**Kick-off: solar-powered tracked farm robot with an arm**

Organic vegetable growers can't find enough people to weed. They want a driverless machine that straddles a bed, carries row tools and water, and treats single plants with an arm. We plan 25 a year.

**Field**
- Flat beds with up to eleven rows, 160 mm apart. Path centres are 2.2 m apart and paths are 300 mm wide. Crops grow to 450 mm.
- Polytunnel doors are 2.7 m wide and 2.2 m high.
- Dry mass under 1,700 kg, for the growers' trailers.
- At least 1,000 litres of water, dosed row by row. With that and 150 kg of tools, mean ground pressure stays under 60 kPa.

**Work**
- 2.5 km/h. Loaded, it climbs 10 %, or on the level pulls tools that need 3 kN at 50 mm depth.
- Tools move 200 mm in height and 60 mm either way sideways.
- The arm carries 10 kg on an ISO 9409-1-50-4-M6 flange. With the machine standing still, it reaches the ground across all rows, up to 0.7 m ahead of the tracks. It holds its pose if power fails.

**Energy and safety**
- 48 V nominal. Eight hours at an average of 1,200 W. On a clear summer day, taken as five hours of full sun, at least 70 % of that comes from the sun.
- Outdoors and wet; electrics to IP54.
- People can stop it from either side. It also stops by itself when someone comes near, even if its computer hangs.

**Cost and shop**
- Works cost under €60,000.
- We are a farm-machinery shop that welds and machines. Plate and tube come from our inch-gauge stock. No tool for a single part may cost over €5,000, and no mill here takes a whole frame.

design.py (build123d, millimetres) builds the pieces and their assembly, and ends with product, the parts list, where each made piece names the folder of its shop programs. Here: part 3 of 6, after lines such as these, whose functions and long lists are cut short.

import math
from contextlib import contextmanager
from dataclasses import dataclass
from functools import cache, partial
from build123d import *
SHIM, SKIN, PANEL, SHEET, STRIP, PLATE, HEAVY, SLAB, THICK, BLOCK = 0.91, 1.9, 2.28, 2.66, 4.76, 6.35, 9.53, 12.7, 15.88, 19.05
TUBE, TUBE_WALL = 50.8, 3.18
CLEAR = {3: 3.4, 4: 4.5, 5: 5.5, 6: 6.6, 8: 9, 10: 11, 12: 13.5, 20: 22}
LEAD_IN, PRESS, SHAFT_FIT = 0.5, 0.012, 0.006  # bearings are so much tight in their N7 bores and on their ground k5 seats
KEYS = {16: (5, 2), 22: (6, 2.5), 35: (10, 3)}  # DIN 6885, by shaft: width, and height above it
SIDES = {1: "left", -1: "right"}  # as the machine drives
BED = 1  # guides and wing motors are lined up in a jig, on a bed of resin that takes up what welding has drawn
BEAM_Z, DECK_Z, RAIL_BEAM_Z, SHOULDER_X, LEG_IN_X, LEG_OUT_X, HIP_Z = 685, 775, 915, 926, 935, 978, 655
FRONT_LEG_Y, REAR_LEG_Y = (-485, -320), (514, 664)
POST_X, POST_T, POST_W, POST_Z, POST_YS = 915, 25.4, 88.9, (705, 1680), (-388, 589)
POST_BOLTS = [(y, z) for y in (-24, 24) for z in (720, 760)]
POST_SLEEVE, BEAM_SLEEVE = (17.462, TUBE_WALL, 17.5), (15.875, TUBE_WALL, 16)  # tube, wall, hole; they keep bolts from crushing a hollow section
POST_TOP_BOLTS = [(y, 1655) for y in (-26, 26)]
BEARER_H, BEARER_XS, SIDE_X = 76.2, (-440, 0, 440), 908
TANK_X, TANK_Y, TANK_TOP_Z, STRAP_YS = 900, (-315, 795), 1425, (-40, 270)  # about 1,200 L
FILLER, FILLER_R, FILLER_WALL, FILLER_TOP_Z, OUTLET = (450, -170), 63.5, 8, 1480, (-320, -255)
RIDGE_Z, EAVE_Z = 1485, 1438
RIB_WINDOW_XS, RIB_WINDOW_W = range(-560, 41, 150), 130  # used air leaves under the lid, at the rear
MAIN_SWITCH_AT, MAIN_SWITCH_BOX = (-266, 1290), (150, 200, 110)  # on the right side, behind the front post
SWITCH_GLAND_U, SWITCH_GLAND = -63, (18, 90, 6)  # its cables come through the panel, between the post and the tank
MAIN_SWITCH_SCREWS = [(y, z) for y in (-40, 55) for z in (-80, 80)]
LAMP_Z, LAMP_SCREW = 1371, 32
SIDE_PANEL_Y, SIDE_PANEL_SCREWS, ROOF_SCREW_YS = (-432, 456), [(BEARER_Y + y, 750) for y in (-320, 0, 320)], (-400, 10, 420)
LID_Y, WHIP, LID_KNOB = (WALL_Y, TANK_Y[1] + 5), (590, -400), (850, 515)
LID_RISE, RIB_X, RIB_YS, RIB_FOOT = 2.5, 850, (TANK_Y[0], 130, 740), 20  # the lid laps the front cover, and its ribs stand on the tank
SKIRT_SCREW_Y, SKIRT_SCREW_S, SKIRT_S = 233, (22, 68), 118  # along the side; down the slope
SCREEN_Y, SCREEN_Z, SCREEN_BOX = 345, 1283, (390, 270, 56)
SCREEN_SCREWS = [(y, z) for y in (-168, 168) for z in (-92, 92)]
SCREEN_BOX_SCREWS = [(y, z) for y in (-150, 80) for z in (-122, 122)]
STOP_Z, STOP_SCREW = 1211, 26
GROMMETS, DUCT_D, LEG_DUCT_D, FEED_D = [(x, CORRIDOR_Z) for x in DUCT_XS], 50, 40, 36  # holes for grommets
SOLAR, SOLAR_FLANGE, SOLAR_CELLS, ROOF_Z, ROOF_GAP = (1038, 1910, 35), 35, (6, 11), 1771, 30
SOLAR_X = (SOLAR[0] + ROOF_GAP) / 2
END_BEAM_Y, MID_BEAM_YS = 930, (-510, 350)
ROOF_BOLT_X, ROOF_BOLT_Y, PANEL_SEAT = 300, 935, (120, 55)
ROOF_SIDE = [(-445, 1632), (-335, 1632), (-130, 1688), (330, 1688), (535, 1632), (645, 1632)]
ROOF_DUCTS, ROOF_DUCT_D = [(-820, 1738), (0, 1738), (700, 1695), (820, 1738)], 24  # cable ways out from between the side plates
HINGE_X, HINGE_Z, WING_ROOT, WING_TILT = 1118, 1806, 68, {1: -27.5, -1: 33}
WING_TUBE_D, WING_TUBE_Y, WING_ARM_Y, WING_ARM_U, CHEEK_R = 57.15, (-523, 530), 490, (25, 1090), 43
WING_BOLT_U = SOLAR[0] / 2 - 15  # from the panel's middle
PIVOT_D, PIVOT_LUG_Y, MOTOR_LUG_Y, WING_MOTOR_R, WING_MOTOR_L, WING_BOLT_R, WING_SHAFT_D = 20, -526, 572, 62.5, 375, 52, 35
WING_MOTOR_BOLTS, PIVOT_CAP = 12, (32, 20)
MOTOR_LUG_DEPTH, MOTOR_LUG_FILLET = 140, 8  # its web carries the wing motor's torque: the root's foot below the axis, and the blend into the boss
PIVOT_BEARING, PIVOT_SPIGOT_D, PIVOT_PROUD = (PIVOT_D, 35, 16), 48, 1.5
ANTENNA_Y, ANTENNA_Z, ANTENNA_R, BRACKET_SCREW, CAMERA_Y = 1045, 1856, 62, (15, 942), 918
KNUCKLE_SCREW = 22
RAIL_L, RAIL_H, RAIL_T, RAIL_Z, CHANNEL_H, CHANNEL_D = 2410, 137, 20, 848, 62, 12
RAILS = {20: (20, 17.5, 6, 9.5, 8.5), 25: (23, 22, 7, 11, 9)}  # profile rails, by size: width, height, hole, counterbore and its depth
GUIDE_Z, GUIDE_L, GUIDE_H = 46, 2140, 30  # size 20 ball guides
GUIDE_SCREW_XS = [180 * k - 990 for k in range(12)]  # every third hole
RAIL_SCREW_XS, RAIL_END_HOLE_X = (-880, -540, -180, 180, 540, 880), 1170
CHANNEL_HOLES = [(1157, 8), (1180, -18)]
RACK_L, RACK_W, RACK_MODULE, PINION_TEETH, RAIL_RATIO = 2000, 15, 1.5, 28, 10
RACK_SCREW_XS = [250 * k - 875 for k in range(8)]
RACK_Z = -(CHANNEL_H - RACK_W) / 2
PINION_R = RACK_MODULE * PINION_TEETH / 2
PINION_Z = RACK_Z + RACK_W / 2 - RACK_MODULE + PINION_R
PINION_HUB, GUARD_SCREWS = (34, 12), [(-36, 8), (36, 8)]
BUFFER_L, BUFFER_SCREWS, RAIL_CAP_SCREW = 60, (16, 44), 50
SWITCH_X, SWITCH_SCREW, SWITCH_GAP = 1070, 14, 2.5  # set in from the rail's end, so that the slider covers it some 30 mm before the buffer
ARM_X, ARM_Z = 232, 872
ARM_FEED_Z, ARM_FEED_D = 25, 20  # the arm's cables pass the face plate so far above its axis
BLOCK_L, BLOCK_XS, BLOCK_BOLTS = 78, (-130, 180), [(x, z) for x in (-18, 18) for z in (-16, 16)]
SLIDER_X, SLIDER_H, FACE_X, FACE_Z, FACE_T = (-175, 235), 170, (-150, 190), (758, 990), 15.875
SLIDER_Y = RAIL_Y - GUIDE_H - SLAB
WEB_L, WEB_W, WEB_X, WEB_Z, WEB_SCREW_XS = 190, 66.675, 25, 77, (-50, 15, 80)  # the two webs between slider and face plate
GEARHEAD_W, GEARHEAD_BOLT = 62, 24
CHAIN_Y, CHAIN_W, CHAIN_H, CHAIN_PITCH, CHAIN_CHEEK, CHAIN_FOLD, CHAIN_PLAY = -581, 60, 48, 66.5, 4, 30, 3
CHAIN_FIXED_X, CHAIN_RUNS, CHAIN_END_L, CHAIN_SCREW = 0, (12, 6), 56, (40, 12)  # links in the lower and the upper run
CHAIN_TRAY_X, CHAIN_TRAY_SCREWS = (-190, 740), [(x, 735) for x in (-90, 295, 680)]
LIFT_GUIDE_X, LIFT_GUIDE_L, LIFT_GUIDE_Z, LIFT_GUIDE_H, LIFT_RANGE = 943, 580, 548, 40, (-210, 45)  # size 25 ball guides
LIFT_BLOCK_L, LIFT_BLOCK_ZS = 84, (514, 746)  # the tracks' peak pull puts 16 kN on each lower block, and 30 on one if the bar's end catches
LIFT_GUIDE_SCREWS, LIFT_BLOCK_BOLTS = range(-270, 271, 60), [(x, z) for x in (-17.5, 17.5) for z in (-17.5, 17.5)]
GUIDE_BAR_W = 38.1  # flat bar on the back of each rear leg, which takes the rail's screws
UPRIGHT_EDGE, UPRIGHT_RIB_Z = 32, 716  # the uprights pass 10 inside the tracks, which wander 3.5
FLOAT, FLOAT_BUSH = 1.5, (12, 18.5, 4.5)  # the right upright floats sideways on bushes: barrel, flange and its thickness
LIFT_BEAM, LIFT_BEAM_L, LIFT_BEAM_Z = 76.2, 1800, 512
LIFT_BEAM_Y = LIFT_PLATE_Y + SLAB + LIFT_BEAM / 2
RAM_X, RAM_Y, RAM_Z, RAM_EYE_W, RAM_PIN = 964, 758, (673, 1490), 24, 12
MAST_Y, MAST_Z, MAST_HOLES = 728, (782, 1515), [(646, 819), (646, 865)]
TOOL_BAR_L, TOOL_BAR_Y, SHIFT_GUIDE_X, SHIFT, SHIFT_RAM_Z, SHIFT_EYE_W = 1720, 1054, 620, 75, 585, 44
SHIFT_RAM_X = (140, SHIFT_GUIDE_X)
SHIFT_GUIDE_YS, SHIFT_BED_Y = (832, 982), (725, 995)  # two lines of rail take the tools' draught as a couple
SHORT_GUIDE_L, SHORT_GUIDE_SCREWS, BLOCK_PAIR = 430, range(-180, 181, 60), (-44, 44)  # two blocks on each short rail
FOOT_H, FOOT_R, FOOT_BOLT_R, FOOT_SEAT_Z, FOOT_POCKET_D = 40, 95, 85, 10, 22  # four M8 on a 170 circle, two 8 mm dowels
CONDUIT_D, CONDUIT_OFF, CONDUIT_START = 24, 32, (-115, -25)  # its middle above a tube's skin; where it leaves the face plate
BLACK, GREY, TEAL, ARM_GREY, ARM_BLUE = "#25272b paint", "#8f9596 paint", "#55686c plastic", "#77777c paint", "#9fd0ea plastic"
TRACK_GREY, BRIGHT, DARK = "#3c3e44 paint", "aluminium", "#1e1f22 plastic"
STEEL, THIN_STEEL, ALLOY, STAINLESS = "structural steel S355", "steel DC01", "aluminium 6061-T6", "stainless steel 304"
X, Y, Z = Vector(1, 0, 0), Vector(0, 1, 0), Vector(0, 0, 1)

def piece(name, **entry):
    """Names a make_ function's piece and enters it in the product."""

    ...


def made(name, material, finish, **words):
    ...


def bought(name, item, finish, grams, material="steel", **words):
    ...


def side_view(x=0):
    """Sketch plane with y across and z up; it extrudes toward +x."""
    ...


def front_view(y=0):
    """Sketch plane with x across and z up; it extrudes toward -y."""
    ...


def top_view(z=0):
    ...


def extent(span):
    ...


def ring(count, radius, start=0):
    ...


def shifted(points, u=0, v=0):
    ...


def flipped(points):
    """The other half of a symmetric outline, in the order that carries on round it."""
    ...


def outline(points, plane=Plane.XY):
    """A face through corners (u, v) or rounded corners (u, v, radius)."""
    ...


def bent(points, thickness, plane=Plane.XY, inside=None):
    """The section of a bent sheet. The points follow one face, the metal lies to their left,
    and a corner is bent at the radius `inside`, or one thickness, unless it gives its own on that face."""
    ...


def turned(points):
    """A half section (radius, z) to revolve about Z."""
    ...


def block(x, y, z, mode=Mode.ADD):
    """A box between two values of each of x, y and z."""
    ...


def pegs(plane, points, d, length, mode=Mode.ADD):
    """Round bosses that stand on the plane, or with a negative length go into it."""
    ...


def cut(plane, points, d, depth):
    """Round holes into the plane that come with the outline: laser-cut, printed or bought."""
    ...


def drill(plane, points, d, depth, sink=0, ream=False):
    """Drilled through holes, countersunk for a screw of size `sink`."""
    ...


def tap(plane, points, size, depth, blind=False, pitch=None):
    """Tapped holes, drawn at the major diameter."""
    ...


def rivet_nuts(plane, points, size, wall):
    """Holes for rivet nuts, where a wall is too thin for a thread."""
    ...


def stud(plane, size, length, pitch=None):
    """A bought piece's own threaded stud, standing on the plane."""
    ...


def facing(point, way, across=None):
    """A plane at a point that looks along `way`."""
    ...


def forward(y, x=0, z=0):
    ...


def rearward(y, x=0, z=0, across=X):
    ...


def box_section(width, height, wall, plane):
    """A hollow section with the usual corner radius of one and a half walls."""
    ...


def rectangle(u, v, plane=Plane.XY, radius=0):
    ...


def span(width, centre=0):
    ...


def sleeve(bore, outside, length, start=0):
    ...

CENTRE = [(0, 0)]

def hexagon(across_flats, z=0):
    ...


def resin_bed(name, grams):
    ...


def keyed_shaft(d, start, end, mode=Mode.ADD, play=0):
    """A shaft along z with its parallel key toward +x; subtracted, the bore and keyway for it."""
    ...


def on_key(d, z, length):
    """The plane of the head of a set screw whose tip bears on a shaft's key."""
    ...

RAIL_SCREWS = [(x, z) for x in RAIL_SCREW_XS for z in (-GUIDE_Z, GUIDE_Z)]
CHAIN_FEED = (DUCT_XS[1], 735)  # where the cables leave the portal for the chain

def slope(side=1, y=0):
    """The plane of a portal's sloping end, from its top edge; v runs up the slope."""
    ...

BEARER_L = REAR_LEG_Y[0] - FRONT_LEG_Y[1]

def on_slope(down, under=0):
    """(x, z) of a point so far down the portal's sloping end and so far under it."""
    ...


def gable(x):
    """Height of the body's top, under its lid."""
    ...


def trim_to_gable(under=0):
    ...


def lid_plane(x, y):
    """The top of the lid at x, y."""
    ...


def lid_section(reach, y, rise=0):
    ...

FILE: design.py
@bought("Marker lamp", "LED marker lamp 24 V 1 W", "#c9c4bc plastic", 40, "PC")
def make_marker_lamp():
    with BuildPart() as part:
        extrude(rectangle(span(84), span(34), radius=17), 5)
        extrude(rectangle(span(50), span(22), radius=11), 11)
        pegs(top_view(11), [(-14, 0), (0, 0), (14, 0)], 8, 1.5)
        cut(top_view(5), [(-LAMP_SCREW, 0), (LAMP_SCREW, 0)], CLEAR[4], 5)
    return part.part


LID_SCREW_X, LID_KNOBS = SIDE_X - 14, [(side * LID_KNOB[0], LID_KNOB[1]) for side in SIDES]


def side_panel(side):
    """x from the machine's middle. The left one carries the screen, the right one the main switch."""
    inner = SIDE_X - 28
    face = side_view(side * SIDE_X + PANEL)
    with BuildPart() as part:
        extrude(bent([(side * x, z) for x, z in ((SIDE_X + PANEL, 735), (SIDE_X + PANEL, gable(SIDE_X + PANEL) + LID_RISE), (inner, gable(inner) + LID_RISE))][::side], PANEL, front_view(SIDE_PANEL_Y[1])), extent(SIDE_PANEL_Y))
        block(span(20, side * SIDE_X), (SIDE_PANEL_Y[0], FRONT_LEG_Y[1] + 3), (0, RAIL_BEAM_Z + 3), Mode.SUBTRACT)
        cut(face, SIDE_PANEL_SCREWS, CLEAR[5], 2 * PANEL)
        rivet_nuts(lid_plane(side * LID_SCREW_X, 0).offset(-SKIN), [(y, 0) for y in ROOF_SCREW_YS], 5, PANEL)
        if side > 0:
            cut(face, shifted(SCREEN_BOX_SCREWS, SCREEN_Y, SCREEN_Z), CLEAR[5], 2 * PANEL)
            cut(face, [(SCREEN_Y, SCREEN_Z)], FEED_D, 2 * PANEL)  # the screen's cable
        else:
            (y, z), (width, height, _) = MAIN_SWITCH_AT, SWITCH_GLAND
            cut(face, shifted(MAIN_SWITCH_SCREWS, y, z), CLEAR[5], 2 * PANEL)
            extrude(rectangle(span(width + 2, y + SWITCH_GLAND_U), span(height + 2, z), face, 7), -2 * PANEL, mode=Mode.SUBTRACT)
    return part.part


make_left_side_panel = made("Left side panel", THIN_STEEL, GREY)(partial(side_panel, 1))
make_right_side_panel = made("Right side panel", THIN_STEEL, GREY)(partial(side_panel, -1))


@made("Body lid", THIN_STEEL, GREY)
def make_body_lid():
    with BuildPart() as part:
        extrude(lid_section(SIDE_X + PANEL, LID_Y[1], LID_RISE), extent(LID_Y))
        for places, d in (([FILLER], 2 * FILLER_R + 6), ([(side * LID_SCREW_X, y) for side in SIDES for y in ROOF_SCREW_YS], CLEAR[5])):
            for place in places:
                cut(lid_plane(*place), CENTRE, d, SKIN)
        for place in (WHIP, *LID_KNOBS):
            rivet_nuts(lid_plane(*place), CENTRE, 6, SKIN)
    return part.part


@made("Lid rib", THIN_STEEL, GREY)
def make_lid_rib():
    with BuildPart() as part:
        extrude(bent([(0, RIDGE_Z + 10), (0, TANK_TOP_Z), (RIB_FOOT, TANK_TOP_Z)], SKIN, side_view()), RIB_X, both=True)
        trim_to_gable(-LID_RISE)
        for middle in RIB_WINDOW_XS:
            (left, right), low = span(RIB_WINDOW_W, middle), TANK_TOP_Z + 12
            extrude(outline([(left, low, 3), (right, low, 3), (right, gable(right) - 5, 3), (left, gable(left) - 5, 3)], front_view()), 2 * SKIN, both=True, mode=Mode.SUBTRACT)
    return part.part


@bought("Whip antenna", "modem whip antenna, M6 stud", "stainless steel", 30)
def make_whip_antenna():
    with BuildPart() as part:
        revolve(turned([(0, 0), (9, 0), (9, 6), (2, 22), (1.5, 130), (0, 130)]), Axis.Z)
        stud(facing((0, 0, 0), -Z), 6, 11)
    return part.part


@bought("Lid knob", "mushroom knob 50 with M6 stud", DARK, 25, "PA6-GF30")
def make_lid_knob():
    with BuildPart() as part:
        revolve(turned([(0, 0), (10, 0), (10, 10, 3), (25, 12, 2), (25, 20, 4), (0, 20)]), Axis.Z)
        stud(facing((0, 0, 0), -Z), 6, 11)
    return part.part


@made("Skirt", THIN_STEEL, GREY)
def make_skirt():
    top = on_slope(-10)
    with BuildPart() as part:
        extrude(bent([on_slope(SKIRT_S), top, (SIDE_X + PANEL + 0.5, top[1])], SKIN, front_view()), BEARER_L / 2 - 3, both=True)
        cut(slope(), [(y, -down) for y in (-SKIRT_SCREW_Y, SKIRT_SCREW_Y) for down in SKIRT_SCREW_S], CLEAR[6], SKIN)
    return part.part

@made("Screen housing", THIN_STEEL, GREY)
def make_screen_housing():
    """z stands out from the side panel."""
    (left, right), (low, high), depth = span(SCREEN_BOX[0]), span(SCREEN_BOX[1]), SCREEN_BOX[2]
    bend = 2 * PANEL + 1
    with BuildPart() as part:
        extrude(bent([(high - 22, 0), (high, 0), (high, depth), (low, depth), (low, 0), (low + 22, 0)], PANEL, side_view()), right - bend, both=True)
        extrude(bent([(right, 0), (right, depth), (left, depth), (left, 0)], PANEL, front_view()), high - bend, both=True)
        extrude(rectangle(span(310), span(200), top_view(depth), 4), -PANEL, mode=Mode.SUBTRACT)
        cut(top_view(depth), SCREEN_SCREWS, CLEAR[4], PANEL)
        rivet_nuts(facing((0, 0, 0), -Z, X), SCREEN_BOX_SCREWS, 5, PANEL)
    return part.part


SCREEN = "touch screen 15 inch 24 V 15 W, IP65"
SCREEN_GLASS = (296, 188)


@bought("Screen bezel", SCREEN, "#2a1418 plastic", 1900, "aluminium")
def make_screen_bezel():
    with BuildPart() as part:
        extrude(rectangle(span(SCREEN_BOX[0] - 16), span(SCREEN_BOX[1] - 16), radius=10), 8)
        block(span(304), span(194), (-34, 0))
        block(span(SCREEN_GLASS[0] + 3), span(SCREEN_GLASS[1] + 3), (5, 8), Mode.SUBTRACT)
        tap(facing((0, 0, 0), -Z, X), SCREEN_SCREWS, 4, 6.5)
    return part.part


@bought("Screen glass", SCREEN, "#30333a plastic", 300, "glass")
def make_screen_glass():
    with BuildPart() as part:
        block(span(SCREEN_GLASS[0]), span(SCREEN_GLASS[1]), (5, 7))
    return part.part


STOP_BUTTON = "emergency stop button in a die-cast box, two break contacts"
STOP_SCREWS = [(-STOP_SCREW, -STOP_SCREW), (STOP_SCREW, STOP_SCREW)]


@bought("Stop button box", STOP_BUTTON, "#e8d511 paint", 260, "aluminium")
def make_stop_button_box():
    with BuildPart() as part:
        extrude(rectangle(span(72), span(76), radius=8), 30)
        cut(top_view(30), STOP_SCREWS, CLEAR[4], 30)
        cut(top_view(30), STOP_SCREWS, 8.5, 24)
        cut(top_view(30), CENTRE, 22, 30)
    return part.part


@bought("Emergency stop button", STOP_BUTTON, "#e01818 plastic", 30, "PC")
def make_emergency_stop_button():
    with BuildPart() as part:
        revolve(turned([(0, 18), (11, 18), (11, 30), (15, 30), (15, 50), (20, 52), (20, 66, 5), (0, 68)]), Axis.Z)
    return part.part


# ---------------------------------------------------------------- roof and wings


def post(button):
    face = side_view(POST_T / 2)
    with BuildPart() as part:
        extrude(box_section(POST_T, POST_W, TUBE_WALL, top_view(POST_Z[0])), extent(POST_Z))
        drill(face, POST_BOLTS + POST_TOP_BOLTS, POST_SLEEVE[2], POST_T)
        if button:
            rivet_nuts(face, shifted(STOP_SCREWS, 0, STOP_Z), 4, TUBE_WALL)
            drill(face, [(0, STOP_Z)], 16, TUBE_WALL)  # the button's cable
    return part.part


make_roof_post = made("Roof post", STEEL, BLACK)(partial(post, False))
make_stop_button_post = made("Stop button post", STEEL, BLACK)(partial(post, True))
make_post_sleeve = made("Post sleeve", STEEL, BLACK)(partial(sleeve, POST_SLEEVE[0] - 2 * POST_SLEEVE[1], POST_SLEEVE[0], POST_T))
make_beam_sleeve = made("Beam sleeve", STEEL, BLACK)(partial(sleeve, BEAM_SLEEVE[0] - 2 * BEAM_SLEEVE[1], BEAM_SLEEVE[0], TUBE))


@bought("Post grommet", f"push-in rubber cable grommet for a {POST_W} x {POST_T} tube", "black rubber", 12, "rubber EPDM")
def make_post_grommet():
    with BuildPart() as part:
        extrude(rectangle(span(POST_W - 1), span(POST_T - 1), radius=4), 2)
        extrude(rectangle(span(POST_W - 2 * TUBE_WALL + 0.8), span(POST_T - 2 * TUBE_WALL + 0.8), radius=2), -6)
        extrude(rectangle(span(44), span(14), top_view(2), 6), -8, mode=Mode.SUBTRACT)
    return part.part


BEAM_UNDER_Z = ROOF_Z - TUBE
ROOF_IN_X = POST_X - SHIM - STRIP  # the plates drop freely over the posts, and a shim then fills the gap
ROOF_SIDE_XS = (ROOF_IN_X + STRIP / 2, POST_X + POST_T + STRIP / 2)


@made("Post shim", STAINLESS, "stainless steel")
def make_post_shim():
    with BuildPart() as part:
        extrude(rectangle(span(POST_W - 12), span(40), radius=3), SHIM)
        cut(top_view(SHIM), [(y, 0) for y, _ in POST_TOP_BOLTS], CLEAR[10], SHIM)
    return part.part


@made("Roof side plate", STEEL, BLACK)
def make_roof_side_plate():
    end = END_BEAM_Y - TUBE / 2
    with BuildPart() as part:
        extrude(outline([(-end, ROOF_Z), (-end, BEAM_UNDER_Z + 4), *((y, z, 30) for y, z in ROOF_SIDE), (end, BEAM_UNDER_Z + 4), (end, ROOF_Z)], side_view()), STRIP / 2, both=True)
        for y in MID_BEAM_YS:
            block(span(2 * STRIP), span(TUBE + 0.4, y), (BEAM_UNDER_Z, ROOF_Z), Mode.SUBTRACT)
        for y in POST_YS:
            cut(side_view(STRIP / 2), shifted(POST_TOP_BOLTS, y), CLEAR[8], STRIP)
        cut(side_view(STRIP / 2), ROOF_DUCTS, ROOF_DUCT_D, STRIP)
    return part.part


ROOF_HALF = SOLAR_X + SOLAR[0] / 2
ROOF_BOLT_XS = [side * (SOLAR_X + x) for side in SIDES for x in (-ROOF_BOLT_X, ROOF_BOLT_X)]
MID_BEAM_L = 2 * (POST_X + POST_T + STRIP)


@made("Roof end beam", STEEL, "#41474f paint")
def make_roof_end_beam():
    """Drawn for the rear of the roof, with mitred ends."""
    underside = facing((0, -END_BEAM_Y, -TUBE / 2), -Z, Y)
    with BuildPart() as part:
        extrude(box_section(TUBE, TUBE, TUBE_WALL, side_view()), ROOF_HALF, both=True)
        half = [(ROOF_HALF - TUBE, -TUBE / 2), (ROOF_HALF, TUBE / 2)]
        extrude(outline(half + flipped(half), front_view()), TUBE, both=True, mode=Mode.INTERSECT)
        drill(underside, [(ROOF_BOLT_Y, x) for x in ROOF_BOLT_XS], BEAM_SLEEVE[2], TUBE)
        rivet_nuts(underside, [(BRACKET_SCREW[1], x) for x in (-BRACKET_SCREW[0], BRACKET_SCREW[0])], 6, TUBE_WALL)
        rivet_nuts(underside, [(CAMERA_Y, 0)], 8, TUBE_WALL)
    return part.part


@made("Roof beam", STEEL, BLACK)
def make_roof_beam():
    with BuildPart() as part:
        extrude(box_section(TUBE, TUBE, TUBE_WALL, side_view()), MID_BEAM_L / 2, both=True)
    return part.part


@made("Panel seat", STEEL, BLACK)
def make_panel_seat():
    """A shelf on a roof beam, under the two panels' inner edges."""
    with BuildPart() as part:
        extrude(outline([(-PANEL_SEAT[0] / 2, 0), (PANEL_SEAT[0] / 2, 0), (PANEL_SEAT[0] / 2, PANEL_SEAT[1], 8), (-PANEL_SEAT[0] / 2, PANEL_SEAT[1], 8)]), -STRIP)
    return part.part


@made("Seat gusset", STEEL, BLACK)
def make_seat_gusset():
    reach, low = PANEL_SEAT[1] - 3, 5 - TUBE
    with BuildPart() as part:
        extrude(outline([(0, -STRIP), (0, low), (6, low), (reach, -STRIP - 6), (reach, -STRIP)], side_view()), STRIP / 2, both=True)
    return part.part


TORQUE_TUBE_Y = (MID_BEAM_YS[1] - TUBE / 2, END_BEAM_Y - TUBE / 2)


@made("Torque tube", STEEL, BLACK)
def make_torque_tube():
    """Leads the wing motor's torque into the two rear roof beams"""
    with BuildPart() as part:
        extrude(box_section(TUBE, TUBE, TUBE_WALL, front_view(TORQUE_TUBE_Y[1])), extent(TORQUE_TUBE_Y))
    return part.part


LUG_ROOT, LUG_TOP = MID_BEAM_L / 2 - HINGE_X, ROOF_Z - 2 - HINGE_Z


def hinge_lug(radius, thickness, depth, toe):
    """An arm from the roof's side plate to the wing's axis, which is its origin. Its lower edge runs from `depth` under the axis to `toe`."""
    extrude(outline([(LUG_ROOT, LUG_TOP), (LUG_ROOT, -depth), toe, (-10, LUG_TOP)], front_view()), thickness / 2, both=True)
    pegs(front_view(thickness / 2), CENTRE, 2 * radius, thickness)
    return front_view(-thickness / 2)


@made("Pivot lug", STEEL, BLACK)
def make_pivot_lug():
    boss = CHEEK_R + 7
    with BuildPart() as part:
        face = hinge_lug(boss, BLOCK, 118, (-10, 12 - boss))
        cut(face, CENTRE, PIVOT_SPIGOT_D + 0.4, BLOCK)
    return part.part


WING_BOLTS = ring(WING_MOTOR_BOLTS, WING_BOLT_R, 180 / WING_MOTOR_BOLTS)


@made("Motor lug", STEEL, BLACK)
def make_motor_lug():
    boss = WING_MOTOR_R + 1
    slope = math.atan2(MOTOR_LUG_DEPTH, -LUG_ROOT) - math.asin(boss / math.hypot(LUG_ROOT, MOTOR_LUG_DEPTH))  # the lower edge is a tangent of the boss
    with BuildPart() as part:
        face = hinge_lug(boss, SLAB, MOTOR_LUG_DEPTH, (boss * math.sin(slope), -boss * math.cos(slope)))
        fillet(part.edges().filter_by(Axis.Y).sort_by_distance((-boss, 0, LUG_TOP))[0], MOTOR_LUG_FILLET)
        extrude(rectangle(span(2 * TUBE, LUG_ROOT), (BEAM_UNDER_Z - HINGE_Z, 0), face, 2), -SLAB, mode=Mode.SUBTRACT)  # for the torque tube
        cut(face, CENTRE, 62, SLAB)
        drill(face, WING_BOLTS, CLEAR[8], SLAB)
    return part.part


@resin_bed("Wing motor bed", 16)
def make_wing_motor_bed():
    with BuildPart() as part:
        pegs(Plane.XY, CENTRE, 2 * WING_MOTOR_R, BED)
        cut(top_view(BED), CENTRE, 62, BED)
        cut(top_view(BED), WING_BOLTS, CLEAR[8], BED)
    return part.part


@made("Pivot cap", STEEL, BLACK)
def make_pivot_cap():
    """The closed housing of the wing's front bearing; z = 0 on the lug's front face."""
    seat, spigot, floor, (nose, length) = PIVOT_BEARING[1] / 2, PIVOT_SPIGOT_D / 2, BLOCK + PIVOT_PROUD - PIVOT_BEARING[2], PIVOT_CAP
    outside = [(0, -length), (nose - 2, -length), (nose, 2 - length), (nose, -8), (CHEEK_R, -8), (CHEEK_R, 0), (spigot, 0), (spigot, BLOCK - 1), (spigot - 1, BLOCK)]
    with BuildPart() as part:
        revolve(turned([*outside, (seat + LEAD_IN, BLOCK), (seat, BLOCK - LEAD_IN), (seat, floor), (15, floor), (15, -4), (0, -4)]), Axis.Z)
    return part.part


@bought("Pivot bearing", "self-aligning polymer spherical bearing 20 x 35 x 16", DARK, 15, "PA6-GF30")
def make_pivot_bearing():
    """Its ball and ring are drawn as one"""
    bore, outside, width = PIVOT_BEARING
    return sleeve(bore, outside + 0.08, width, -width)


WING_BORE = WING_TUBE_D - 2 * TUBE_WALL
make_wing_tube = made("Wing tube", STAINLESS, "stainless steel")(partial(sleeve, WING_BORE, WING_TUBE_D, extent(WING_TUBE_Y)))


@made("Wing pivot", STAINLESS, "stainless steel")
def make_wing_pivot():
    plug, pin, collar = WING_BORE / 2 - 0.1, PIVOT_D / 2 - 0.05, WING_TUBE_Y[0] - PIVOT_LUG_Y - PIVOT_PROUD - 0.5
    with BuildPart() as part:
        revolve(turned([(0, -25), (plug - 1, -25), (plug, -24), (plug, 0), (15, 0), (15, collar), (pin, collar), (pin, 21), (pin - 1, 22), (0, 22)]), Axis.Z)
    return part.part


WING_HUB_L, WING_HUB_OUT, WING_KEY = 100, 10, (KEYS[WING_SHAFT_D][0] + 0.12, KEYS[WING_SHAFT_D][1] + 0.3)  # a sliding keyway: the motor is pushed in from the end


@made("Wing hub", STAINLESS, "stainless steel")
def make_wing_hub():
    plug, bore, inner = WING_BORE / 2 - 0.1, WING_SHAFT_D / 2, WING_HUB_OUT - WING_HUB_L
    with BuildPart() as part:
        revolve(turned([(bore, inner), (plug - 1, inner), (plug, inner + 1), (plug, WING_HUB_OUT - 1), (plug - 1, WING_HUB_OUT), (bore + LEAD_IN, WING_HUB_OUT), (bore, WING_HUB_OUT - LEAD_IN)]), Axis.Z)
        block((0, bore + WING_KEY[1]), span(WING_KEY[0]), (inner, WING_HUB_OUT), Mode.SUBTRACT)
    return part.part


@made("Wing cheek", STEEL, BLACK)
def make_wing_cheek():
    top, low = -SOLAR[2] - 3, -SOLAR[2] - TUBE + 3
    with BuildPart() as part:
        extrude(outline([(-20, -20), (WING_ARM_U[0] - 8, low, 15), (210, low, 6), (210, top, 6), (55, top, 10), (25, 0)], front_view()), PLATE / 2, both=True)
        pegs(front_view(PLATE / 2), CENTRE, 2 * CHEEK_R, PLATE)
        cut(front_view(-PLATE / 2), CENTRE, WING_TUBE_D + 0.4, PLATE)
    return part.part


WING_MID_U = WING_ROOT + SOLAR[0] / 2
WING_BOLT_US = (WING_MID_U - WING_BOLT_U, WING_MID_U + WING_BOLT_U - 90)
WING_ARM_MITRE = 55
WING_ARM_SLANT = TUBE * math.tan(math.radians(WING_ARM_MITRE))


@made("Wing arm", STEEL, BLACK)
def make_wing_arm():
    root, tip = WING_ARM_U
    with BuildPart() as part:
        extrude(box_section(TUBE, TUBE, TUBE_WALL, side_view(root)), tip - root)
        extrude(outline([(tip, TUBE / 2), (tip - WING_ARM_SLANT, -TUBE / 2), (tip, -TUBE / 2)], front_view()), TUBE, both=True, mode=Mode.SUBTRACT)
        drill(top_view(TUBE / 2), [(u, 0) for u in WING_BOLT_US], BEAM_SLEEVE[2], TUBE)
    return part.part


WING_DRIVE = "planetary gear motor 48 V 200 W 3000:1, 450 N m, with brake and absolute encoder"
WING_MOTOR_Y = MOTOR_LUG_Y + SLAB + BED
WING_SHAFT_OUT = WING_MOTOR_Y - WING_TUBE_Y[1] - WING_HUB_OUT


@bought("Wing motor", WING_DRIVE, BRIGHT, 10500, "aluminium")
def make_wing_motor():
    with BuildPart() as part:
        revolve(turned([(22.5, SLAB - 1), (30, SLAB - 1), (30, 0), (WING_MOTOR_R, 0), (WING_MOTOR_R, -WING_MOTOR_L, 8), (0, -WING_MOTOR_L), (0, -60), (30, -60), (30, -30), (22.5, -30)]), Axis.Z)
        tap(Plane.XY, WING_BOLTS, 8, 16)
    return part.part


@bought("Wing motor shaft", WING_DRIVE, "blackened steel", 2000)
def make_wing_motor_shaft():
    with BuildPart() as part:
        revolve(turned([(0, -59.9), (29.9, -59.9), (29.9, -30.1), (22.45, -30.1), (22.45, WING_SHAFT_OUT), (0, WING_SHAFT_OUT)]), Axis.Z)
        keyed_shaft(WING_SHAFT_D, WING_SHAFT_OUT, WING_SHAFT_OUT + WING_HUB_L - 10, play=-0.04)
    return part.part


SOLAR_PANEL = "solar panel 410 W 41 V, 1910 x 1038 x 35"
LAMINATE_Z = SOLAR[2] - 5
KNUCKLE_HOLES = [(y + u, SOLAR[2] / 2) for y in (-WING_ARM_Y, WING_ARM_Y) for u in (-KNUCKLE_SCREW, KNUCKLE_SCREW)]


@bought("Solar panel frame", SOLAR_PANEL, "#e9eaee paint", 5500, "aluminium")
def make_solar_panel_frame():
    """Its hollow profile and the nuts in it are drawn solid"""
    width, length, height = SOLAR
    underside = facing((0, 0, 0), -Z, X)
    with BuildPart() as part:
        block(span(width), span(length), (0, height))
        block(span(width - 22), span(length - 22), (LAMINATE_Z, height), Mode.SUBTRACT)
        block(span(width - 2 * SOLAR_FLANGE), span(length - 2 * SOLAR_FLANGE), (0, LAMINATE_Z - 1.5), Mode.SUBTRACT)
        for y in (-WING_ARM_Y, WING_ARM_Y):
            block((width / 2 - 125, width / 2), span(40, y), (0, LAMINATE_Z))  # mounting clamp
        tap(underside, [(x, y) for x in (-ROOF_BOLT_X, ROOF_BOLT_X) for y in (-ROOF_BOLT_Y, ROOF_BOLT_Y)], 8, 18)
        tap(underside, [(u - WING_MID_U, y) for u in WING_BOLT_US for y in (-WING_ARM_Y, WING_ARM_Y)], 8, 18)
        tap(side_view(width / 2), KNUCKLE_HOLES, 5, 12)
    return part.part


@bought("Solar cells", SOLAR_PANEL, "#4a4d58 plastic", 16000, "glass")
def make_solar_cells():
    width, length = SOLAR[0] - 22, SOLAR[1] - 22
    pitch = width / SOLAR_CELLS[0], length / SOLAR_CELLS[1]
    with BuildPart() as part:
        block(span(width), span(length), (LAMINATE_Z, LAMINATE_Z + 3))
        with BuildSketch(top_view(LAMINATE_Z + 3)):
            with GridLocations(*pitch, *SOLAR_CELLS):
                Rectangle(pitch[0] - 5, pitch[1] - 5)
        extrude(amount=1.5)
    return part.part


JUNCTION_XS = (-345, 0, 345)


@bought("Junction box", SOLAR_PANEL, DARK, 100, "PC")
def make_junction_box():
    with BuildPart() as part:
        extrude(rectangle(span(95), span(38), top_view(LAMINATE_Z - 1.5), 5), -24)
    return part.part


@made("Wing knuckle", STAINLESS, "stainless steel")
def make_wing_knuckle():
    with BuildPart() as part:
        with BuildSketch():
            RectangleRounded(76, SOLAR[2] + 16, 4, align=(Align.CENTER, Align.MIN))
            with Locations((0, SOLAR[2] + 16)), GridLocations(31, 0, 3, 1):
                SlotOverall(44, 14, rotation=90)
        extrude(amount=STRIP)
        cut(top_view(STRIP), [(u, SOLAR[2] / 2) for u in (-KNUCKLE_SCREW, KNUCKLE_SCREW)], CLEAR[5], STRIP)
    return part.part


@made("Antenna bracket", STEEL, BLACK)
def make_antenna_bracket():
    """Drawn for the rear of the roof."""
    section = [(ANTENNA_Y + 30, ANTENNA_Z), (1000, ANTENNA_Z), (1000, 1775, 45), (968, BEAM_UNDER_Z), (END_BEAM_Y - 28, BEAM_UNDER_Z)]
    with BuildPart() as part:
        extrude(bent(section, STRIP, side_view(), 7), 27, both=True)
        cut(top_view(ANTENNA_Z), [(0, ANTENNA_Y)], 16.5, STRIP)
        cut(top_view(BEAM_UNDER_Z), [(x, BRACKET_SCREW[1]) for x in (-BRACKET_SCREW[0], BRACKET_SCREW[0])], CLEAR[6], STRIP)
        cut(top_view(BEAM_UNDER_Z), [(0, CAMERA_Y)], CLEAR[8], STRIP)
    return part.part


ANTENNA, UNC_58 = "multi-band satellite antenna with 5/8-11 UNC socket", (15.9, 2.31)


@bought("Antenna base", ANTENNA, DARK, 250, "aluminium")
def make_antenna_base():
    with BuildPart() as part:
        revolve(turned([(0, 0), (24, 0), (30, 14), (ANTENNA_R - 3, 20), (ANTENNA_R - 3, 24), (0, 24)]), Axis.Z)
        tap(facing((0, 0, 0), -Z), CENTRE, UNC_58[0], 18, pitch=UNC_58[1])
    return part.part


@bought("Antenna dome", ANTENNA, "#f2f2f2 plastic", 150, "ASA")
def make_antenna_dome():
    with BuildPart() as part:
        revolve(turned([(0, 24), (ANTENNA_R, 24), (ANTENNA_R - 2, 44, 14), (22, 54, 60), (0, 54)]), Axis.Z)
    return part.part


@bought("Antenna bolt", "hexagon bolt 5/8-11 UNC x 3/4, stainless", "stainless steel", 60, STAINLESS)
def make_antenna_bolt():
    with BuildPart() as part:
        extrude(hexagon(23.8), 10)
        stud(facing((0, 0, 0), -Z), UNC_58[0], 19, UNC_58[1])
    return part.part


@bought("Stereo camera", "stereo camera 30 frames/s, IP67, powered by Ethernet, on a ball mount", BRIGHT, 380, "aluminium")
def make_stereo_camera():
    """It hangs from its stud and looks along +y and down."""
    with BuildPart() as part:
        stud(Plane.XY, 8, 16)
        pegs(Plane.XY, CENTRE, 20, -18)
        extrude(outline([(-22, -16, 3), (14, -16, 3), (34, -38, 3), (20, -52, 3), (-22, -44, 3)], side_view()), 52, both=True)
        cut(facing((0, 27, -45), (0, 1, -1), X), [(-34, 0), (34, 0)], 13, 2)
    return part.part


@bought("Weed camera", "colour camera 30 frames/s with ring light, IP67, powered by Ethernet", DARK, 300, "aluminium")
def make_weed_camera():
    with BuildPart() as part:
        stud(Plane.XY, 8, 12)
        extrude(rectangle(span(60), span(60), radius=8), -24)
        pegs(top_view(-24), CENTRE, 40, -10)
        cut(facing((0, 0, -34), -Z), CENTRE, 26, 3)
    return part.part


# ---------------------------------------------------------------- cross rail, carriage and tool lift

RAIL_SECTION = [(0, -RAIL_H / 2), (RAIL_T, -RAIL_H / 2), (RAIL_T, RAIL_H / 2), (0, RAIL_H / 2), (0, CHANNEL_H / 2), (CHANNEL_D, CHANNEL_H / 2), (CHANNEL_D, -CHANNEL_H / 2), (0, -CHANNEL_H / 2)]
BUFFER_HOLES = [(side * (GUIDE_L / 2 + x), GUIDE_Z) for side in SIDES for x in BUFFER_SCREWS]
SWITCH_HOLES = [(side * SWITCH_X + x, 0) for side in SIDES for x in span(2 * SWITCH_SCREW)]


@made("Rail profile", "aluminium 6063-T6", BRIGHT)
def make_rail_profile():
    """y from its front face."""
    face = front_view()
    with BuildPart() as part:
        extrude(outline(RAIL_SECTION, side_view()), RAIL_L / 2, both=True)
        drill(face, RAIL_SCREWS, CLEAR[8], RAIL_T, sink=8)
        tap(face, [(x, z) for x in GUIDE_SCREW_XS for z in (-GUIDE_Z, GUIDE_Z)], 5, 12, blind=True)
        tap(face, BUFFER_HOLES, 5, 12, blind=True)
        drill(face, [(side * RAIL_END_HOLE_X, z) for side in SIDES for z in (-GUIDE_Z, GUIDE_Z)], CLEAR[8], RAIL_T)
        tap(front_view(CHANNEL_D), SWITCH_HOLES + CHANNEL_HOLES + flipped(CHANNEL_HOLES), 5, RAIL_T - CHANNEL_D)
        drill(front_view(CHANNEL_D), [(side * SWITCH_X, 0) for side in SIDES], 8, RAIL_T - CHANNEL_D)  # the switches' cables
        tap(front_view(CHANNEL_D), [(x, RACK_Z) for x in RACK_SCREW_XS], 4, RAIL_T - CHANNEL_D)
        for side in SIDES:
            tap(facing((side * RAIL_L / 2, RAIL_T / 2, 0), X * side, Z), [(-RAIL_CAP_SCREW, 0), (RAIL_CAP_SCREW, 0)], 5, 12, blind=True)
    return part.part


@resin_bed("Rail bed", 450)
def make_rail_bed():
    with BuildPart() as part:
        extrude(rectangle(span(2 * POST_X - 20), span(RAIL_H - 10)), BED)
        cut(top_view(BED), RAIL_SCREWS, CLEAR[8], BED)
    return part.part


def guide_bed(size, length, screws):
    with BuildPart() as part:
        extrude(rectangle(span(length), span(RAILS[size][0])), BED)
        cut(top_view(BED), [(x, 0) for x in screws], RAILS[size][2], BED)
    return part.part


make_guide_bed = resin_bed("Guide bed", 16)(partial(guide_bed, 20, SHORT_GUIDE_L, SHORT_GUIDE_SCREWS))
make_lift_guide_bed = resin_bed("Lift guide bed", 25)(partial(guide_bed, 25, LIFT_GUIDE_L, LIFT_GUIDE_SCREWS))


@made("Guide bar", STEEL, BLACK)
def make_guide_bar():
    with BuildPart() as part:
        block(span(LIFT_GUIDE_L), span(GUIDE_BAR_W), (0, SLAB))
        tap(top_view(SLAB), [(x, 0) for x in LIFT_GUIDE_SCREWS], 6, SLAB)
    return part.part


@made("Rail end cap", ALLOY, "#55585c paint")
def make_rail_end_cap():
    with BuildPart() as part:
        extrude(rectangle(span(RAIL_H), span(RAIL_T + 2), radius=2), PLATE)
        cut(top_view(PLATE), [(-RAIL_CAP_SCREW, 0), (RAIL_CAP_SCREW, 0)], CLEAR[5], PLATE)
    return part.part


def guide_section(size, play=0):
    """A profile rail: (y, z)."""
    r, top = RAILS[size][0] / 2 + play, RAILS[size][1]
    half = [(r, 0), (r, top - 9.5), (r - 2.5, top - 7), (r - 2.5, top - 5.5), (r, top - 3), (r, top + play)]
    return outline(half + flipped(half), side_view())


def guide_rail(size, length, screws):
    _, top, hole, counterbore, depth = RAILS[size]
    with BuildPart() as part:
        extrude(guide_section(size), length / 2, both=True)
        cut(top_view(top), [(x, 0) for x in screws], hole, top)
        cut(top_view(top), [(x, 0) for x in screws], counterbore, depth)
    return part.part


make_guide_rail = bought("Guide rail", f"profile rail HGR20 x {GUIDE_L}, chromed", "stainless steel", 4700)(partial(guide_rail, 20, GUIDE_L, GUIDE_SCREW_XS))
make_short_guide_rail = bought("Short guide rail", f"profile rail HGR20 x {SHORT_GUIDE_L}, black chromed", "blackened steel", 950)(partial(guide_rail, 20, SHORT_GUIDE_L, SHORT_GUIDE_SCREWS))
make_lift_guide_rail = bought("Lift guide rail", f"profile rail HGR25 x {LIFT_GUIDE_L}, black chromed", "blackened steel", 1860)(partial(guide_rail, 25, LIFT_GUIDE_L, LIFT_GUIDE_SCREWS))


@bought("Guide block", "ball guide block HGH20CA with wipers", "steel", 300)
def make_guide_block():
    with BuildPart() as part:
        block(span(BLOCK_L), span(44), (4.6, GUIDE_H))
        extrude(guide_section(20, 0.04), BLOCK_L, both=True, mode=Mode.SUBTRACT)
        tap(top_view(GUIDE_H), BLOCK_BOLTS, 5, 6)
    return part.part


@bought("Lift guide block", "ball guide block HGH25CA with wipers", "blackened steel", 510)
def make_lift_guide_block():
    with BuildPart() as part:
        block(span(LIFT_BLOCK_L), span(48), (5.5, LIFT_GUIDE_H))
        extrude(guide_section(25, 0.04), LIFT_BLOCK_L, both=True, mode=Mode.SUBTRACT)
        tap(top_view(LIFT_GUIDE_H), LIFT_BLOCK_BOLTS, 6, 8)
    return part.part


@bought("End buffer", "polyurethane end buffer on a steel foot", "#b9bbbd plastic", 70, "TPU")
def make_end_buffer():
    with BuildPart() as part:
        extrude(outline([(0, 0), (BUFFER_L, 0), (BUFFER_L, 8), (9, 8), (9, 25), (0, 25)], front_view()), 16, both=True)
        cut(top_view(8), [(x, 0) for x in BUFFER_SCREWS], CLEAR[5], 8)
    return part.part


@bought("Limit switch", "inductive limit switch 24 V, 40 mm cube, 15 mm range on all metals", "#b9bbbd plastic", 110, "PA6")
def make_limit_switch():
    top, screws = CHANNEL_D + GUIDE_H - SWITCH_GAP, [(x, 0) for x in span(2 * SWITCH_SCREW)]
    with BuildPart() as part:
        extrude(rectangle(span(40), span(40), radius=3), top)
        cut(top_view(top), screws, CLEAR[5], top)
        cut(top_view(top), screws, 9.5, top - 8)
    return part.part


RACK_SET = f"rack and pinion set, module {RACK_MODULE}, {PINION_TEETH} teeth, {RACK_L} long"


@bought("Rack", RACK_SET, "stainless steel", 3100)
def make_rack():
    """Drawn to just under the pitch line of its teeth, which point along +y."""
    with BuildPart() as part:
        block(span(RACK_L), (-RACK_W / 2, RACK_W / 2 - RACK_MODULE - 0.2), (0, RACK_W))
        cut(top_view(RACK_W), [(x, 0) for x in RACK_SCREW_XS], CLEAR[4], RACK_W)
        cut(top_view(RACK_W), [(x, 0) for x in RACK_SCREW_XS], 7.6, 5)
    return part.part


PINION_SHAFT_D = 16
PINION_START = SLAB + GUIDE_H - 4  # from the gearhead's face
PINION_SEAT = on_key(PINION_SHAFT_D, -PINION_HUB[1] / 2, 6)


@bought("Pinion", RACK_SET, "steel", 130)
def make_pinion():
    with BuildPart() as part:
        pegs(Plane.XY, CENTRE, 2 * PINION_R, RACK_W - 1)
        pegs(Plane.XY, CENTRE, PINION_HUB[0], -PINION_HUB[1])
        keyed_shaft(PINION_SHAFT_D, -PINION_HUB[1], RACK_W, Mode.SUBTRACT, play=0.02)
        pegs(PINION_SEAT, CENTRE, 6, 2, Mode.SUBTRACT)
        tap(PINION_SEAT, CENTRE, 5, 6)
    return part.part


@made("Pinion guard", "PA12", DARK)
def make_pinion_guard():
    """Fills the rail's channel on both sides of the pinion. It stands on the slider's back, with y down"""
    top, axis, screws = GUIDE_H + CHANNEL_D - 2, [(0, -PINION_Z)], [(x, -z) for x, z in GUARD_SCREWS]
    with BuildPart() as part:
        extrude(rectangle(span(90), (2 - CHANNEL_H / 2, -RACK_Z - RACK_W / 2 - 2), radius=3), top)
        cut(top_view(top), axis, 24, top)
        cut(top_view(top), axis, 2 * PINION_R + 12, top - 12)
        cut(top_view(6), shifted(GEARHEAD_BOLTS, *axis[0]), 11, 6)
        cut(top_view(top), screws, CLEAR[4], top)
        cut(top_view(top), screws, 8, top - 8)
    return part.part


RAIL_DRIVE = f"servo motor 48 V 400 W with brake, absolute encoder and right-angle planetary gearbox {RAIL_RATIO}:1, 12 N m at its output"
GEARHEAD_BOLTS = [(u, v) for u in (-GEARHEAD_BOLT, GEARHEAD_BOLT) for v in (-GEARHEAD_BOLT, GEARHEAD_BOLT)]


@bought("Rail motor", RAIL_DRIVE, "#2c2d33 paint", 3300, "aluminium")
def make_rail_motor():
    with BuildPart() as part:
        extrude(rectangle(span(GEARHEAD_W), span(GEARHEAD_W), radius=3), -GEARHEAD_W)
        pegs(side_view(GEARHEAD_W / 2), [(0, -GEARHEAD_W / 2)], 54, 30)
        extrude(rectangle(span(60), span(60, -GEARHEAD_W / 2), side_view(GEARHEAD_W / 2 + 30), 7), 135)
        pegs(Plane.XY, CENTRE, 40, 5)
        cut(top_view(5), CENTRE, 20, 20)
        cut(top_view(-15), CENTRE, 36, 20)
        tap(Plane.XY, GEARHEAD_BOLTS, 5, 12)
    return part.part


@bought("Rail motor shaft", RAIL_DRIVE, "steel", 300)
def make_rail_motor_shaft():
    shoulder = PINION_START - PINION_HUB[1]
    with BuildPart() as part:
        revolve(turned([(0, -34.9), (17.9, -34.9), (17.9, -15.1), (9.95, -15.1), (9.95, shoulder), (0, shoulder)]), Axis.Z)
        keyed_shaft(PINION_SHAFT_D, shoulder, PINION_START + RACK_W - 1)
    return part.part


WEB_SCREWS = [(WEB_X + x, z) for x in WEB_SCREW_XS for z in (-WEB_Z, WEB_Z)]
SLIDER_BLOCKS = [(x, z) for x in BLOCK_XS for z in (-GUIDE_Z, GUIDE_Z)]


@made("Slider plate", ALLOY, BRIGHT)
def make_slider_plate():
    """Origin on its front face, on the rail's middle under the arm; z to the front."""
    back = facing((0, 0, -SLAB), -Z, X)
    with BuildPart() as part:
        extrude(rectangle(SLIDER_X, span(SLIDER_H), radius=6), -SLAB)
        cut(Plane.XY, [(0, PINION_Z)], 40.4, SLAB)
        drill(Plane.XY, [p for place in SLIDER_BLOCKS for p in shifted(BLOCK_BOLTS, *place)], CLEAR[5], SLAB, sink=5)
        drill(back, shifted(GEARHEAD_BOLTS, 0, -PINION_Z), CLEAR[5], SLAB)
        drill(back, WEB_SCREWS, CLEAR[8], SLAB)
        tap(Plane.XY, GUARD_SCREWS, 4, SLAB)
    return part.part


CHAIN_FOOT_SCREWS = (25, 55)  # along the upper web


@made("Carriage web", ALLOY, BRIGHT)
def make_carriage_web():
    """z runs from the slider to the face plate."""
    with BuildPart() as part:
        block(span(WEB_L), span(FACE_T), (0, WEB_W))
        for z, way in ((0, -Z), (WEB_W, Z)):
            tap(facing((0, 0, z), way, X), [(x, 0) for x in WEB_SCREW_XS], 8, 20, blind=True)
        tap(facing((0, FACE_T / 2, WEB_W / 2), Y, X), [(x, 0) for x in CHAIN_FOOT_SCREWS], 6, FACE_T)
    return part.part


FOOT_BOLTS, FOOT_DOWELS = ring(4, FOOT_BOLT_R, 45), ring(2, FOOT_BOLT_R)


@made("Face plate", ALLOY, "#b4b7b9 paint")
def make_face_plate():
    """Origin on the arm's first axis; z to the front."""
    with BuildPart() as part:
        extrude(rectangle(FACE_X, (FACE_Z[0] - ARM_Z, FACE_Z[1] - ARM_Z), radius=14), -FACE_T)
        cut(Plane.XY, [(0, ARM_FEED_Z)], ARM_FEED_D, FACE_T)
        cut(Plane.XY, [CONDUIT_START], CONDUIT_D + 2, FACE_T)
        drill(Plane.XY, shifted(WEB_SCREWS, 0, RAIL_Z - ARM_Z), CLEAR[8], FACE_T, sink=8)
        drill(Plane.XY, FOOT_DOWELS, 8, FACE_T, ream=True)
        tap(Plane.XY, FOOT_BOLTS, 8, FACE_T)
    return part.part


def dowel(d, length):
    r, tip = d / 2, d / 10
    with BuildPart() as part:
        revolve(turned([(0, 0), (r - tip, 0), (r, tip), (r, length - tip), (r - tip, length), (0, length)]), Axis.Z)
    return part.part


make_foot_dowel = piece("Dowel 8x24", bought="ISO2338 8x24")(partial(dowel, 8, 24))
make_tool_dowel = piece("Dowel 6x12", bought="ISO2338 6x12")(partial(dowel, 6, 12))


WEB_TOP_Z = RAIL_Z + WEB_Z + FACE_T / 2
CHAIN_TOP_Z = WEB_TOP_Z + SHEET + CHAIN_H / 2
CHAIN_BEND = 180 // CHAIN_FOLD  # pins in the bend
CHAIN_Z = CHAIN_TOP_Z - CHAIN_PITCH / math.tan(math.radians(CHAIN_FOLD / 2))

CHAIN_MOVING_X = CHAIN_FIXED_X - extent(CHAIN_RUNS) * CHAIN_PITCH


def chain_folds(rolled=0):
    """The angle at each pin once the bend has rolled so many links toward the fixed end."""
    return [0] * (CHAIN_RUNS[0] - rolled) + [CHAIN_FOLD] * CHAIN_BEND + [0] * (CHAIN_RUNS[1] + rolled)


def chain_screws(x):
    return [(x - CHAIN_SCREW[0], CHAIN_Y + y) for y in (-CHAIN_SCREW[1], CHAIN_SCREW[1])]


@made("Chain foot", STAINLESS, "stainless steel")
def make_chain_foot():
    """Carries the chain's moving end on the upper web; x from the arm."""
    with BuildPart() as part:
        extrude(rectangle((WEB_X + 10, CHAIN_MOVING_X - ARM_X - 10), span(WEB_W - 6, SLIDER_Y - WEB_W / 2), radius=4), SHEET)
        cut(top_view(SHEET), [(WEB_X + x, SLIDER_Y - WEB_W / 2) for x in CHAIN_FOOT_SCREWS], CLEAR[6], SHEET)
        rivet_nuts(top_view(SHEET), chain_screws(CHAIN_MOVING_X - ARM_X), 5, SHEET)
    return part.part


CHAIN_TRAY_Z = CHAIN_Z - CHAIN_H / 2


@made("Chain tray", THIN_STEEL, BLACK)
def make_chain_tray():
    back, front = FRONT_LEG_Y[0], CHAIN_Y - CHAIN_W / 2 + 4
    with BuildPart() as part:
        extrude(bent([(front, CHAIN_TRAY_Z - SHEET), (back, CHAIN_TRAY_Z - SHEET), (back, 768)], SHEET, side_view(CHAIN_TRAY_X[0])), extent(CHAIN_TRAY_X))
        face = front_view(back - SHEET)
        cut(face, CHAIN_TRAY_SCREWS, CLEAR[6], SHEET)
        cut(face, [CHAIN_FEED], FEED_D + 10, SHEET)
        rivet_nuts(top_view(CHAIN_TRAY_Z), chain_screws(CHAIN_FIXED_X) + CHAIN_HOOD_SCREWS, 5, SHEET)
    return part.part


CHAIN_HOOD_X = (CHAIN_TRAY_X[0] + 5, CHAIN_FIXED_X - CHAIN_END_L - 2)
CHAIN_HOOD_SCREWS = [(x, CHAIN_Y - 8) for x in (-165, -135)]


@made("Chain hood", STAINLESS, "stainless steel")
def make_chain_hood():
    """Shields the cables where they enter the chain."""
    front, (start, end) = CHAIN_Y - CHAIN_W / 2 - 2, CHAIN_HOOD_X
    with BuildPart() as part:
        extrude(bent([(front, CHAIN_H + 4), (front, 0), (CHAIN_Y + 10, 0)], SKIN, side_view(start)), end - start)
        extrude(outline([(start, CHAIN_H - 10), (start + 55, CHAIN_H - 10), (start + 80, CHAIN_H + 4), (start, CHAIN_H + 4)], front_view(CHAIN_Y)), 50, mode=Mode.SUBTRACT)
        cut(top_view(SKIN), CHAIN_HOOD_SCREWS, CLEAR[5], SKIN)
    return part.part


ENERGY_CHAIN = f"energy chain {CHAIN_W} x {CHAIN_H}, pitch {CHAIN_PITCH}, with end brackets"


def chain_eye(x, way, outer):
    """One end of a link's two cheeks, which run from the pin at x along `way`: outer ones have the holes, inner ones the pins."""
    half, width = CHAIN_H / 2, CHAIN_W if outer else CHAIN_W - 2 * CHAIN_CHEEK - 0.4
    shape = [(x - way * half, -half, half), (x + way * CHAIN_PITCH / 2, -half), (x + way * CHAIN_PITCH / 2, half), (x - way * half, half, half)]
    for side in SIDES:
        face = rearward(side * width / 2) if side > 0 else forward(-width / 2)
        extrude(outline(shape, front_view(side * (width - CHAIN_CHEEK) / 2)), CHAIN_CHEEK / 2, both=True)
        if outer:
            cut(face, [(x, 0)], 12.2, CHAIN_CHEEK)
        else:
            pegs(face, [(x, 0)], 12, CHAIN_CHEEK - 0.5)


def chain_piece(build):
    return bought(build.__name__.removeprefix("make_").replace("_", " ").capitalize(), ENERGY_CHAIN, "#3a3c40 plastic", 60, "PA6-GF30")(build)


@chain_piece
def make_chain_link():
    """From its pin at the origin along x; z points into the bend."""
    with BuildPart() as part:
        chain_eye(0, 1, outer=False)
        chain_eye(CHAIN_PITCH, -1, outer=True)
        block(span(8, CHAIN_PITCH / 2), span(CHAIN_W), span(CHAIN_H))
        block(span(8, CHAIN_PITCH / 2), span(CHAIN_W - 4 * CHAIN_CHEEK - 0.4), span(CHAIN_H - 8), Mode.SUBTRACT)
    return part.part


def chain_end(way):
    """An end bracket; its pin is the origin, and its foot lies toward `way`, on the outside of the bend or the inside."""
    foot, floor = (way * (CHAIN_H / 2 + 4), way * CHAIN_END_L), (way * CHAIN_H / 2, way * (CHAIN_H / 2 - 4))
    with BuildPart() as part:
        chain_eye(0, way, outer=way < 0)
        block(foot, span(CHAIN_W), span(CHAIN_H))
        block(foot, span(CHAIN_W - 4 * CHAIN_CHEEK - 0.4), (floor[1], -floor[0]), Mode.SUBTRACT)
        cut(top_view(CHAIN_H / 2), [(way * CHAIN_SCREW[0], y) for y in span(2 * CHAIN_SCREW[1])], CLEAR[5], CHAIN_H)
    return part.part


@chain_piece
def make_chain_fixed_end():
    return chain_end(-1)


@chain_piece
def make_chain_moving_end():
    return chain_end(1)


@made("Lift mast", STEEL, "#5d6365 paint")
def make_lift_mast():
    """Its foot is cut back for the guide"""
    front, back = POST_YS[1] + POST_W / 2, RAM_Y + 20
    foot = [(front, MAST_Z[0]), (front + 25, MAST_Z[0], 5), (front + 25, LIFT_GUIDE_Z + LIFT_GUIDE_L / 2 + 6, 5)]
    with BuildPart() as part:
        extrude(outline([*foot, (MAST_Y, 900, 30), (MAST_Y, 1400, 20), (back, 1460, 20), (back, MAST_Z[1], 10), (front, MAST_Z[1])], side_view()), SLAB / 2, both=True)
        tap(side_view(SLAB / 2), [(RAM_Y, RAM_Z[1])], RAM_PIN, SLAB)
        drill(side_view(SLAB / 2), MAST_HOLES, CLEAR[8], SLAB)
    return part.part


def ram_case(closed, stroke, motor, back_eye):
    """A screw actuator's tube with the motor beside it. Its eye is at the origin, with the pin along y, and it pushes along -z.
    `closed` is the tube's length."""
    with BuildPart() as part:
        extrude(rectangle(span(42), span(42), top_view(-20), 8), 20 - closed)
        extrude(outline([(-14, -20), (14, -20), (14, 14, 14), (-14, 14, 14)], front_view(back_eye[1])), extent(back_eye))
        extrude(outline(motor, side_view(-32)), 64)
        (y, top, _), (_, foot, _) = motor[1:3]
        cut(forward(y), [(x, z) for x in (-22, 22) for z in (top - 18, foot + 18)], 8, 2)  # the motor cover's screws
        cut(front_view(-50), CENTRE, RAM_PIN, 100)
        cut(facing((0, 0, -closed), -Z), CENTRE, 26, 30)
        cut(facing((0, 0, 20 - closed), -Z), CENTRE, 34, stroke + 20)
    return part.part


def ram_rod(length, eye):
    """The rod, with its eye at the origin and its nut `length` above."""
    with BuildPart() as part:
        revolve(turned([(0, 20), (12.95, 20), (12.95, length), (16.9, length), (16.9, length + 20), (0, length + 20)]), Axis.Z)
        extrude(outline([(-13, 24), (13, 24), (13, -13, 13), (-13, -13, 13)], front_view()), eye / 2, both=True)
        cut(front_view(-50), CENTRE, RAM_PIN, 100)
    return part.part


LIFT_RAM = "self-locking screw actuator 48 V, 4000 N, 255 stroke, with ball eyes and position encoder"
SHIFT_RAM = "self-locking screw actuator 48 V, 1500 N, 150 stroke, with ball eyes and position encoder"
LIFT_TUBE, SHIFT_TUBE = 572, 330
MAST_X = POST_X + POST_T - SLAB / 2
make_lift_actuator = bought("Lift actuator", LIFT_RAM, "#7d8486 paint", 5200, "aluminium")(
    partial(ram_case, LIFT_TUBE, extent(LIFT_RANGE), [(-15, -22), (-118, -30, 8), (-118, -195, 8), (-15, -210)], (-RAM_EYE_W / 2, RAM_X - MAST_X - SLAB / 2))
)
make_lift_actuator_rod = bought("Lift actuator rod", LIFT_RAM, "stainless steel", 1600)(partial(ram_rod, extent(RAM_Z) - LIFT_TUBE + 20 - LIFT_RANGE[0], RAM_EYE_W))
make_shift_actuator = bought("Shift actuator", SHIFT_RAM, "#7d8486 paint", 2400, "aluminium")(partial(ram_case, SHIFT_TUBE, 2 * SHIFT, [(-15, -36), (-75, -36, 8), (-75, -140, 8), (-15, -140)], span(SHIFT_EYE_W)))
make_shift_actuator_rod = bought("Shift actuator rod", SHIFT_RAM, "stainless steel", 700)(partial(ram_rod, extent(SHIFT_RAM_X) - SHIFT_TUBE + 20 + SHIFT, SHIFT_EYE_W))
LIFT_BEAM_FOOT_Z, LIFT_BEAM_TOP_Z = span(LIFT_BEAM, LIFT_BEAM_Z)
SADDLE_Z = LIFT_BEAM_FOOT_Z + BED + GUIDE_H
PAIR_BOLTS = [p for along in BLOCK_PAIR for p in shifted(BLOCK_BOLTS, along)]
UPRIGHT_BOLTS, UPRIGHT_TOP_Z = [p for z in LIFT_BLOCK_ZS for p in shifted(LIFT_BLOCK_BOLTS, 0, z)], LIFT_BLOCK_ZS[1] + UPRIGHT_EDGE
SADDLE_BOLTS = [p for y in span(extent(SHIFT_GUIDE_YS)) for p in shifted(PAIR_BOLTS, 0, y)]


def lift_upright(floats):
    foot, edge, face = LIFT_BEAM_FOOT_Z, UPRIGHT_EDGE, front_view(-SLAB / 2)
    shoulder = [(-edge, UPRIGHT_RIB_Z + 4, 5), (LIFT_BEAM_L / 2 - LIFT_GUIDE_X - 8, UPRIGHT_RIB_Z + 4, 5)]  # it stays under the tank
    with BuildPart() as part:
        extrude(outline([(-110, foot, 4), (edge, foot, 4), (edge, UPRIGHT_TOP_Z, 4), (-edge, UPRIGHT_TOP_Z, 4), *shoulder, (-110, LIFT_BEAM_TOP_Z + 8, 10)], front_view()), SLAB / 2, both=True)
        if floats:
            with BuildSketch(face), Locations(*UPRIGHT_BOLTS):
                SlotCenterToCenter(2 * FLOAT, FLOAT_BUSH[0] + 0.3)
            extrude(amount=-SLAB, mode=Mode.SUBTRACT)
        else:
            drill(face, UPRIGHT_BOLTS, CLEAR[6], SLAB)
    return part.part


make_lift_upright = made("Lift upright", STEEL, BLACK)(partial(lift_upright, False))
make_floating_upright = made("Floating upright", STEEL, BLACK)(partial(lift_upright, True))
FLOAT_BUSH_L = SLAB + 0.3 + FLOAT_BUSH[2]


@made("Upright rib", STEEL, BLACK)
def make_upright_rib():
    """Closes the lift beam's end, and carries its torque up to the upper guide block"""
    front, back = span(LIFT_BEAM, LIFT_BEAM_Y)
    with BuildPart() as part:
        extrude(outline([(front, LIFT_BEAM_FOOT_Z), (back + 5, LIFT_BEAM_FOOT_Z, 5), (back + 5, LIFT_BEAM_TOP_Z + 10, 20), (front + 20, UPRIGHT_RIB_Z, 5), (front, UPRIGHT_RIB_Z)], side_view()), HEAVY / 2, both=True)
    return part.part


@made("Float bush", "stainless steel 303", "stainless steel")
def make_float_bush():
    """Its screw clamps it to the guide block, and leaves the upright free under its flange."""
    (barrel, flange, thickness), bore, top = FLOAT_BUSH, CLEAR[6] / 2, FLOAT_BUSH_L
    with BuildPart() as part:
        revolve(turned([(bore, 0), (barrel / 2 - 0.3, 0), (barrel / 2, 0.3), (barrel / 2, top - thickness), (flange / 2, top - thickness), (flange / 2, top), (bore, top)]), Axis.Z)
    return part.part
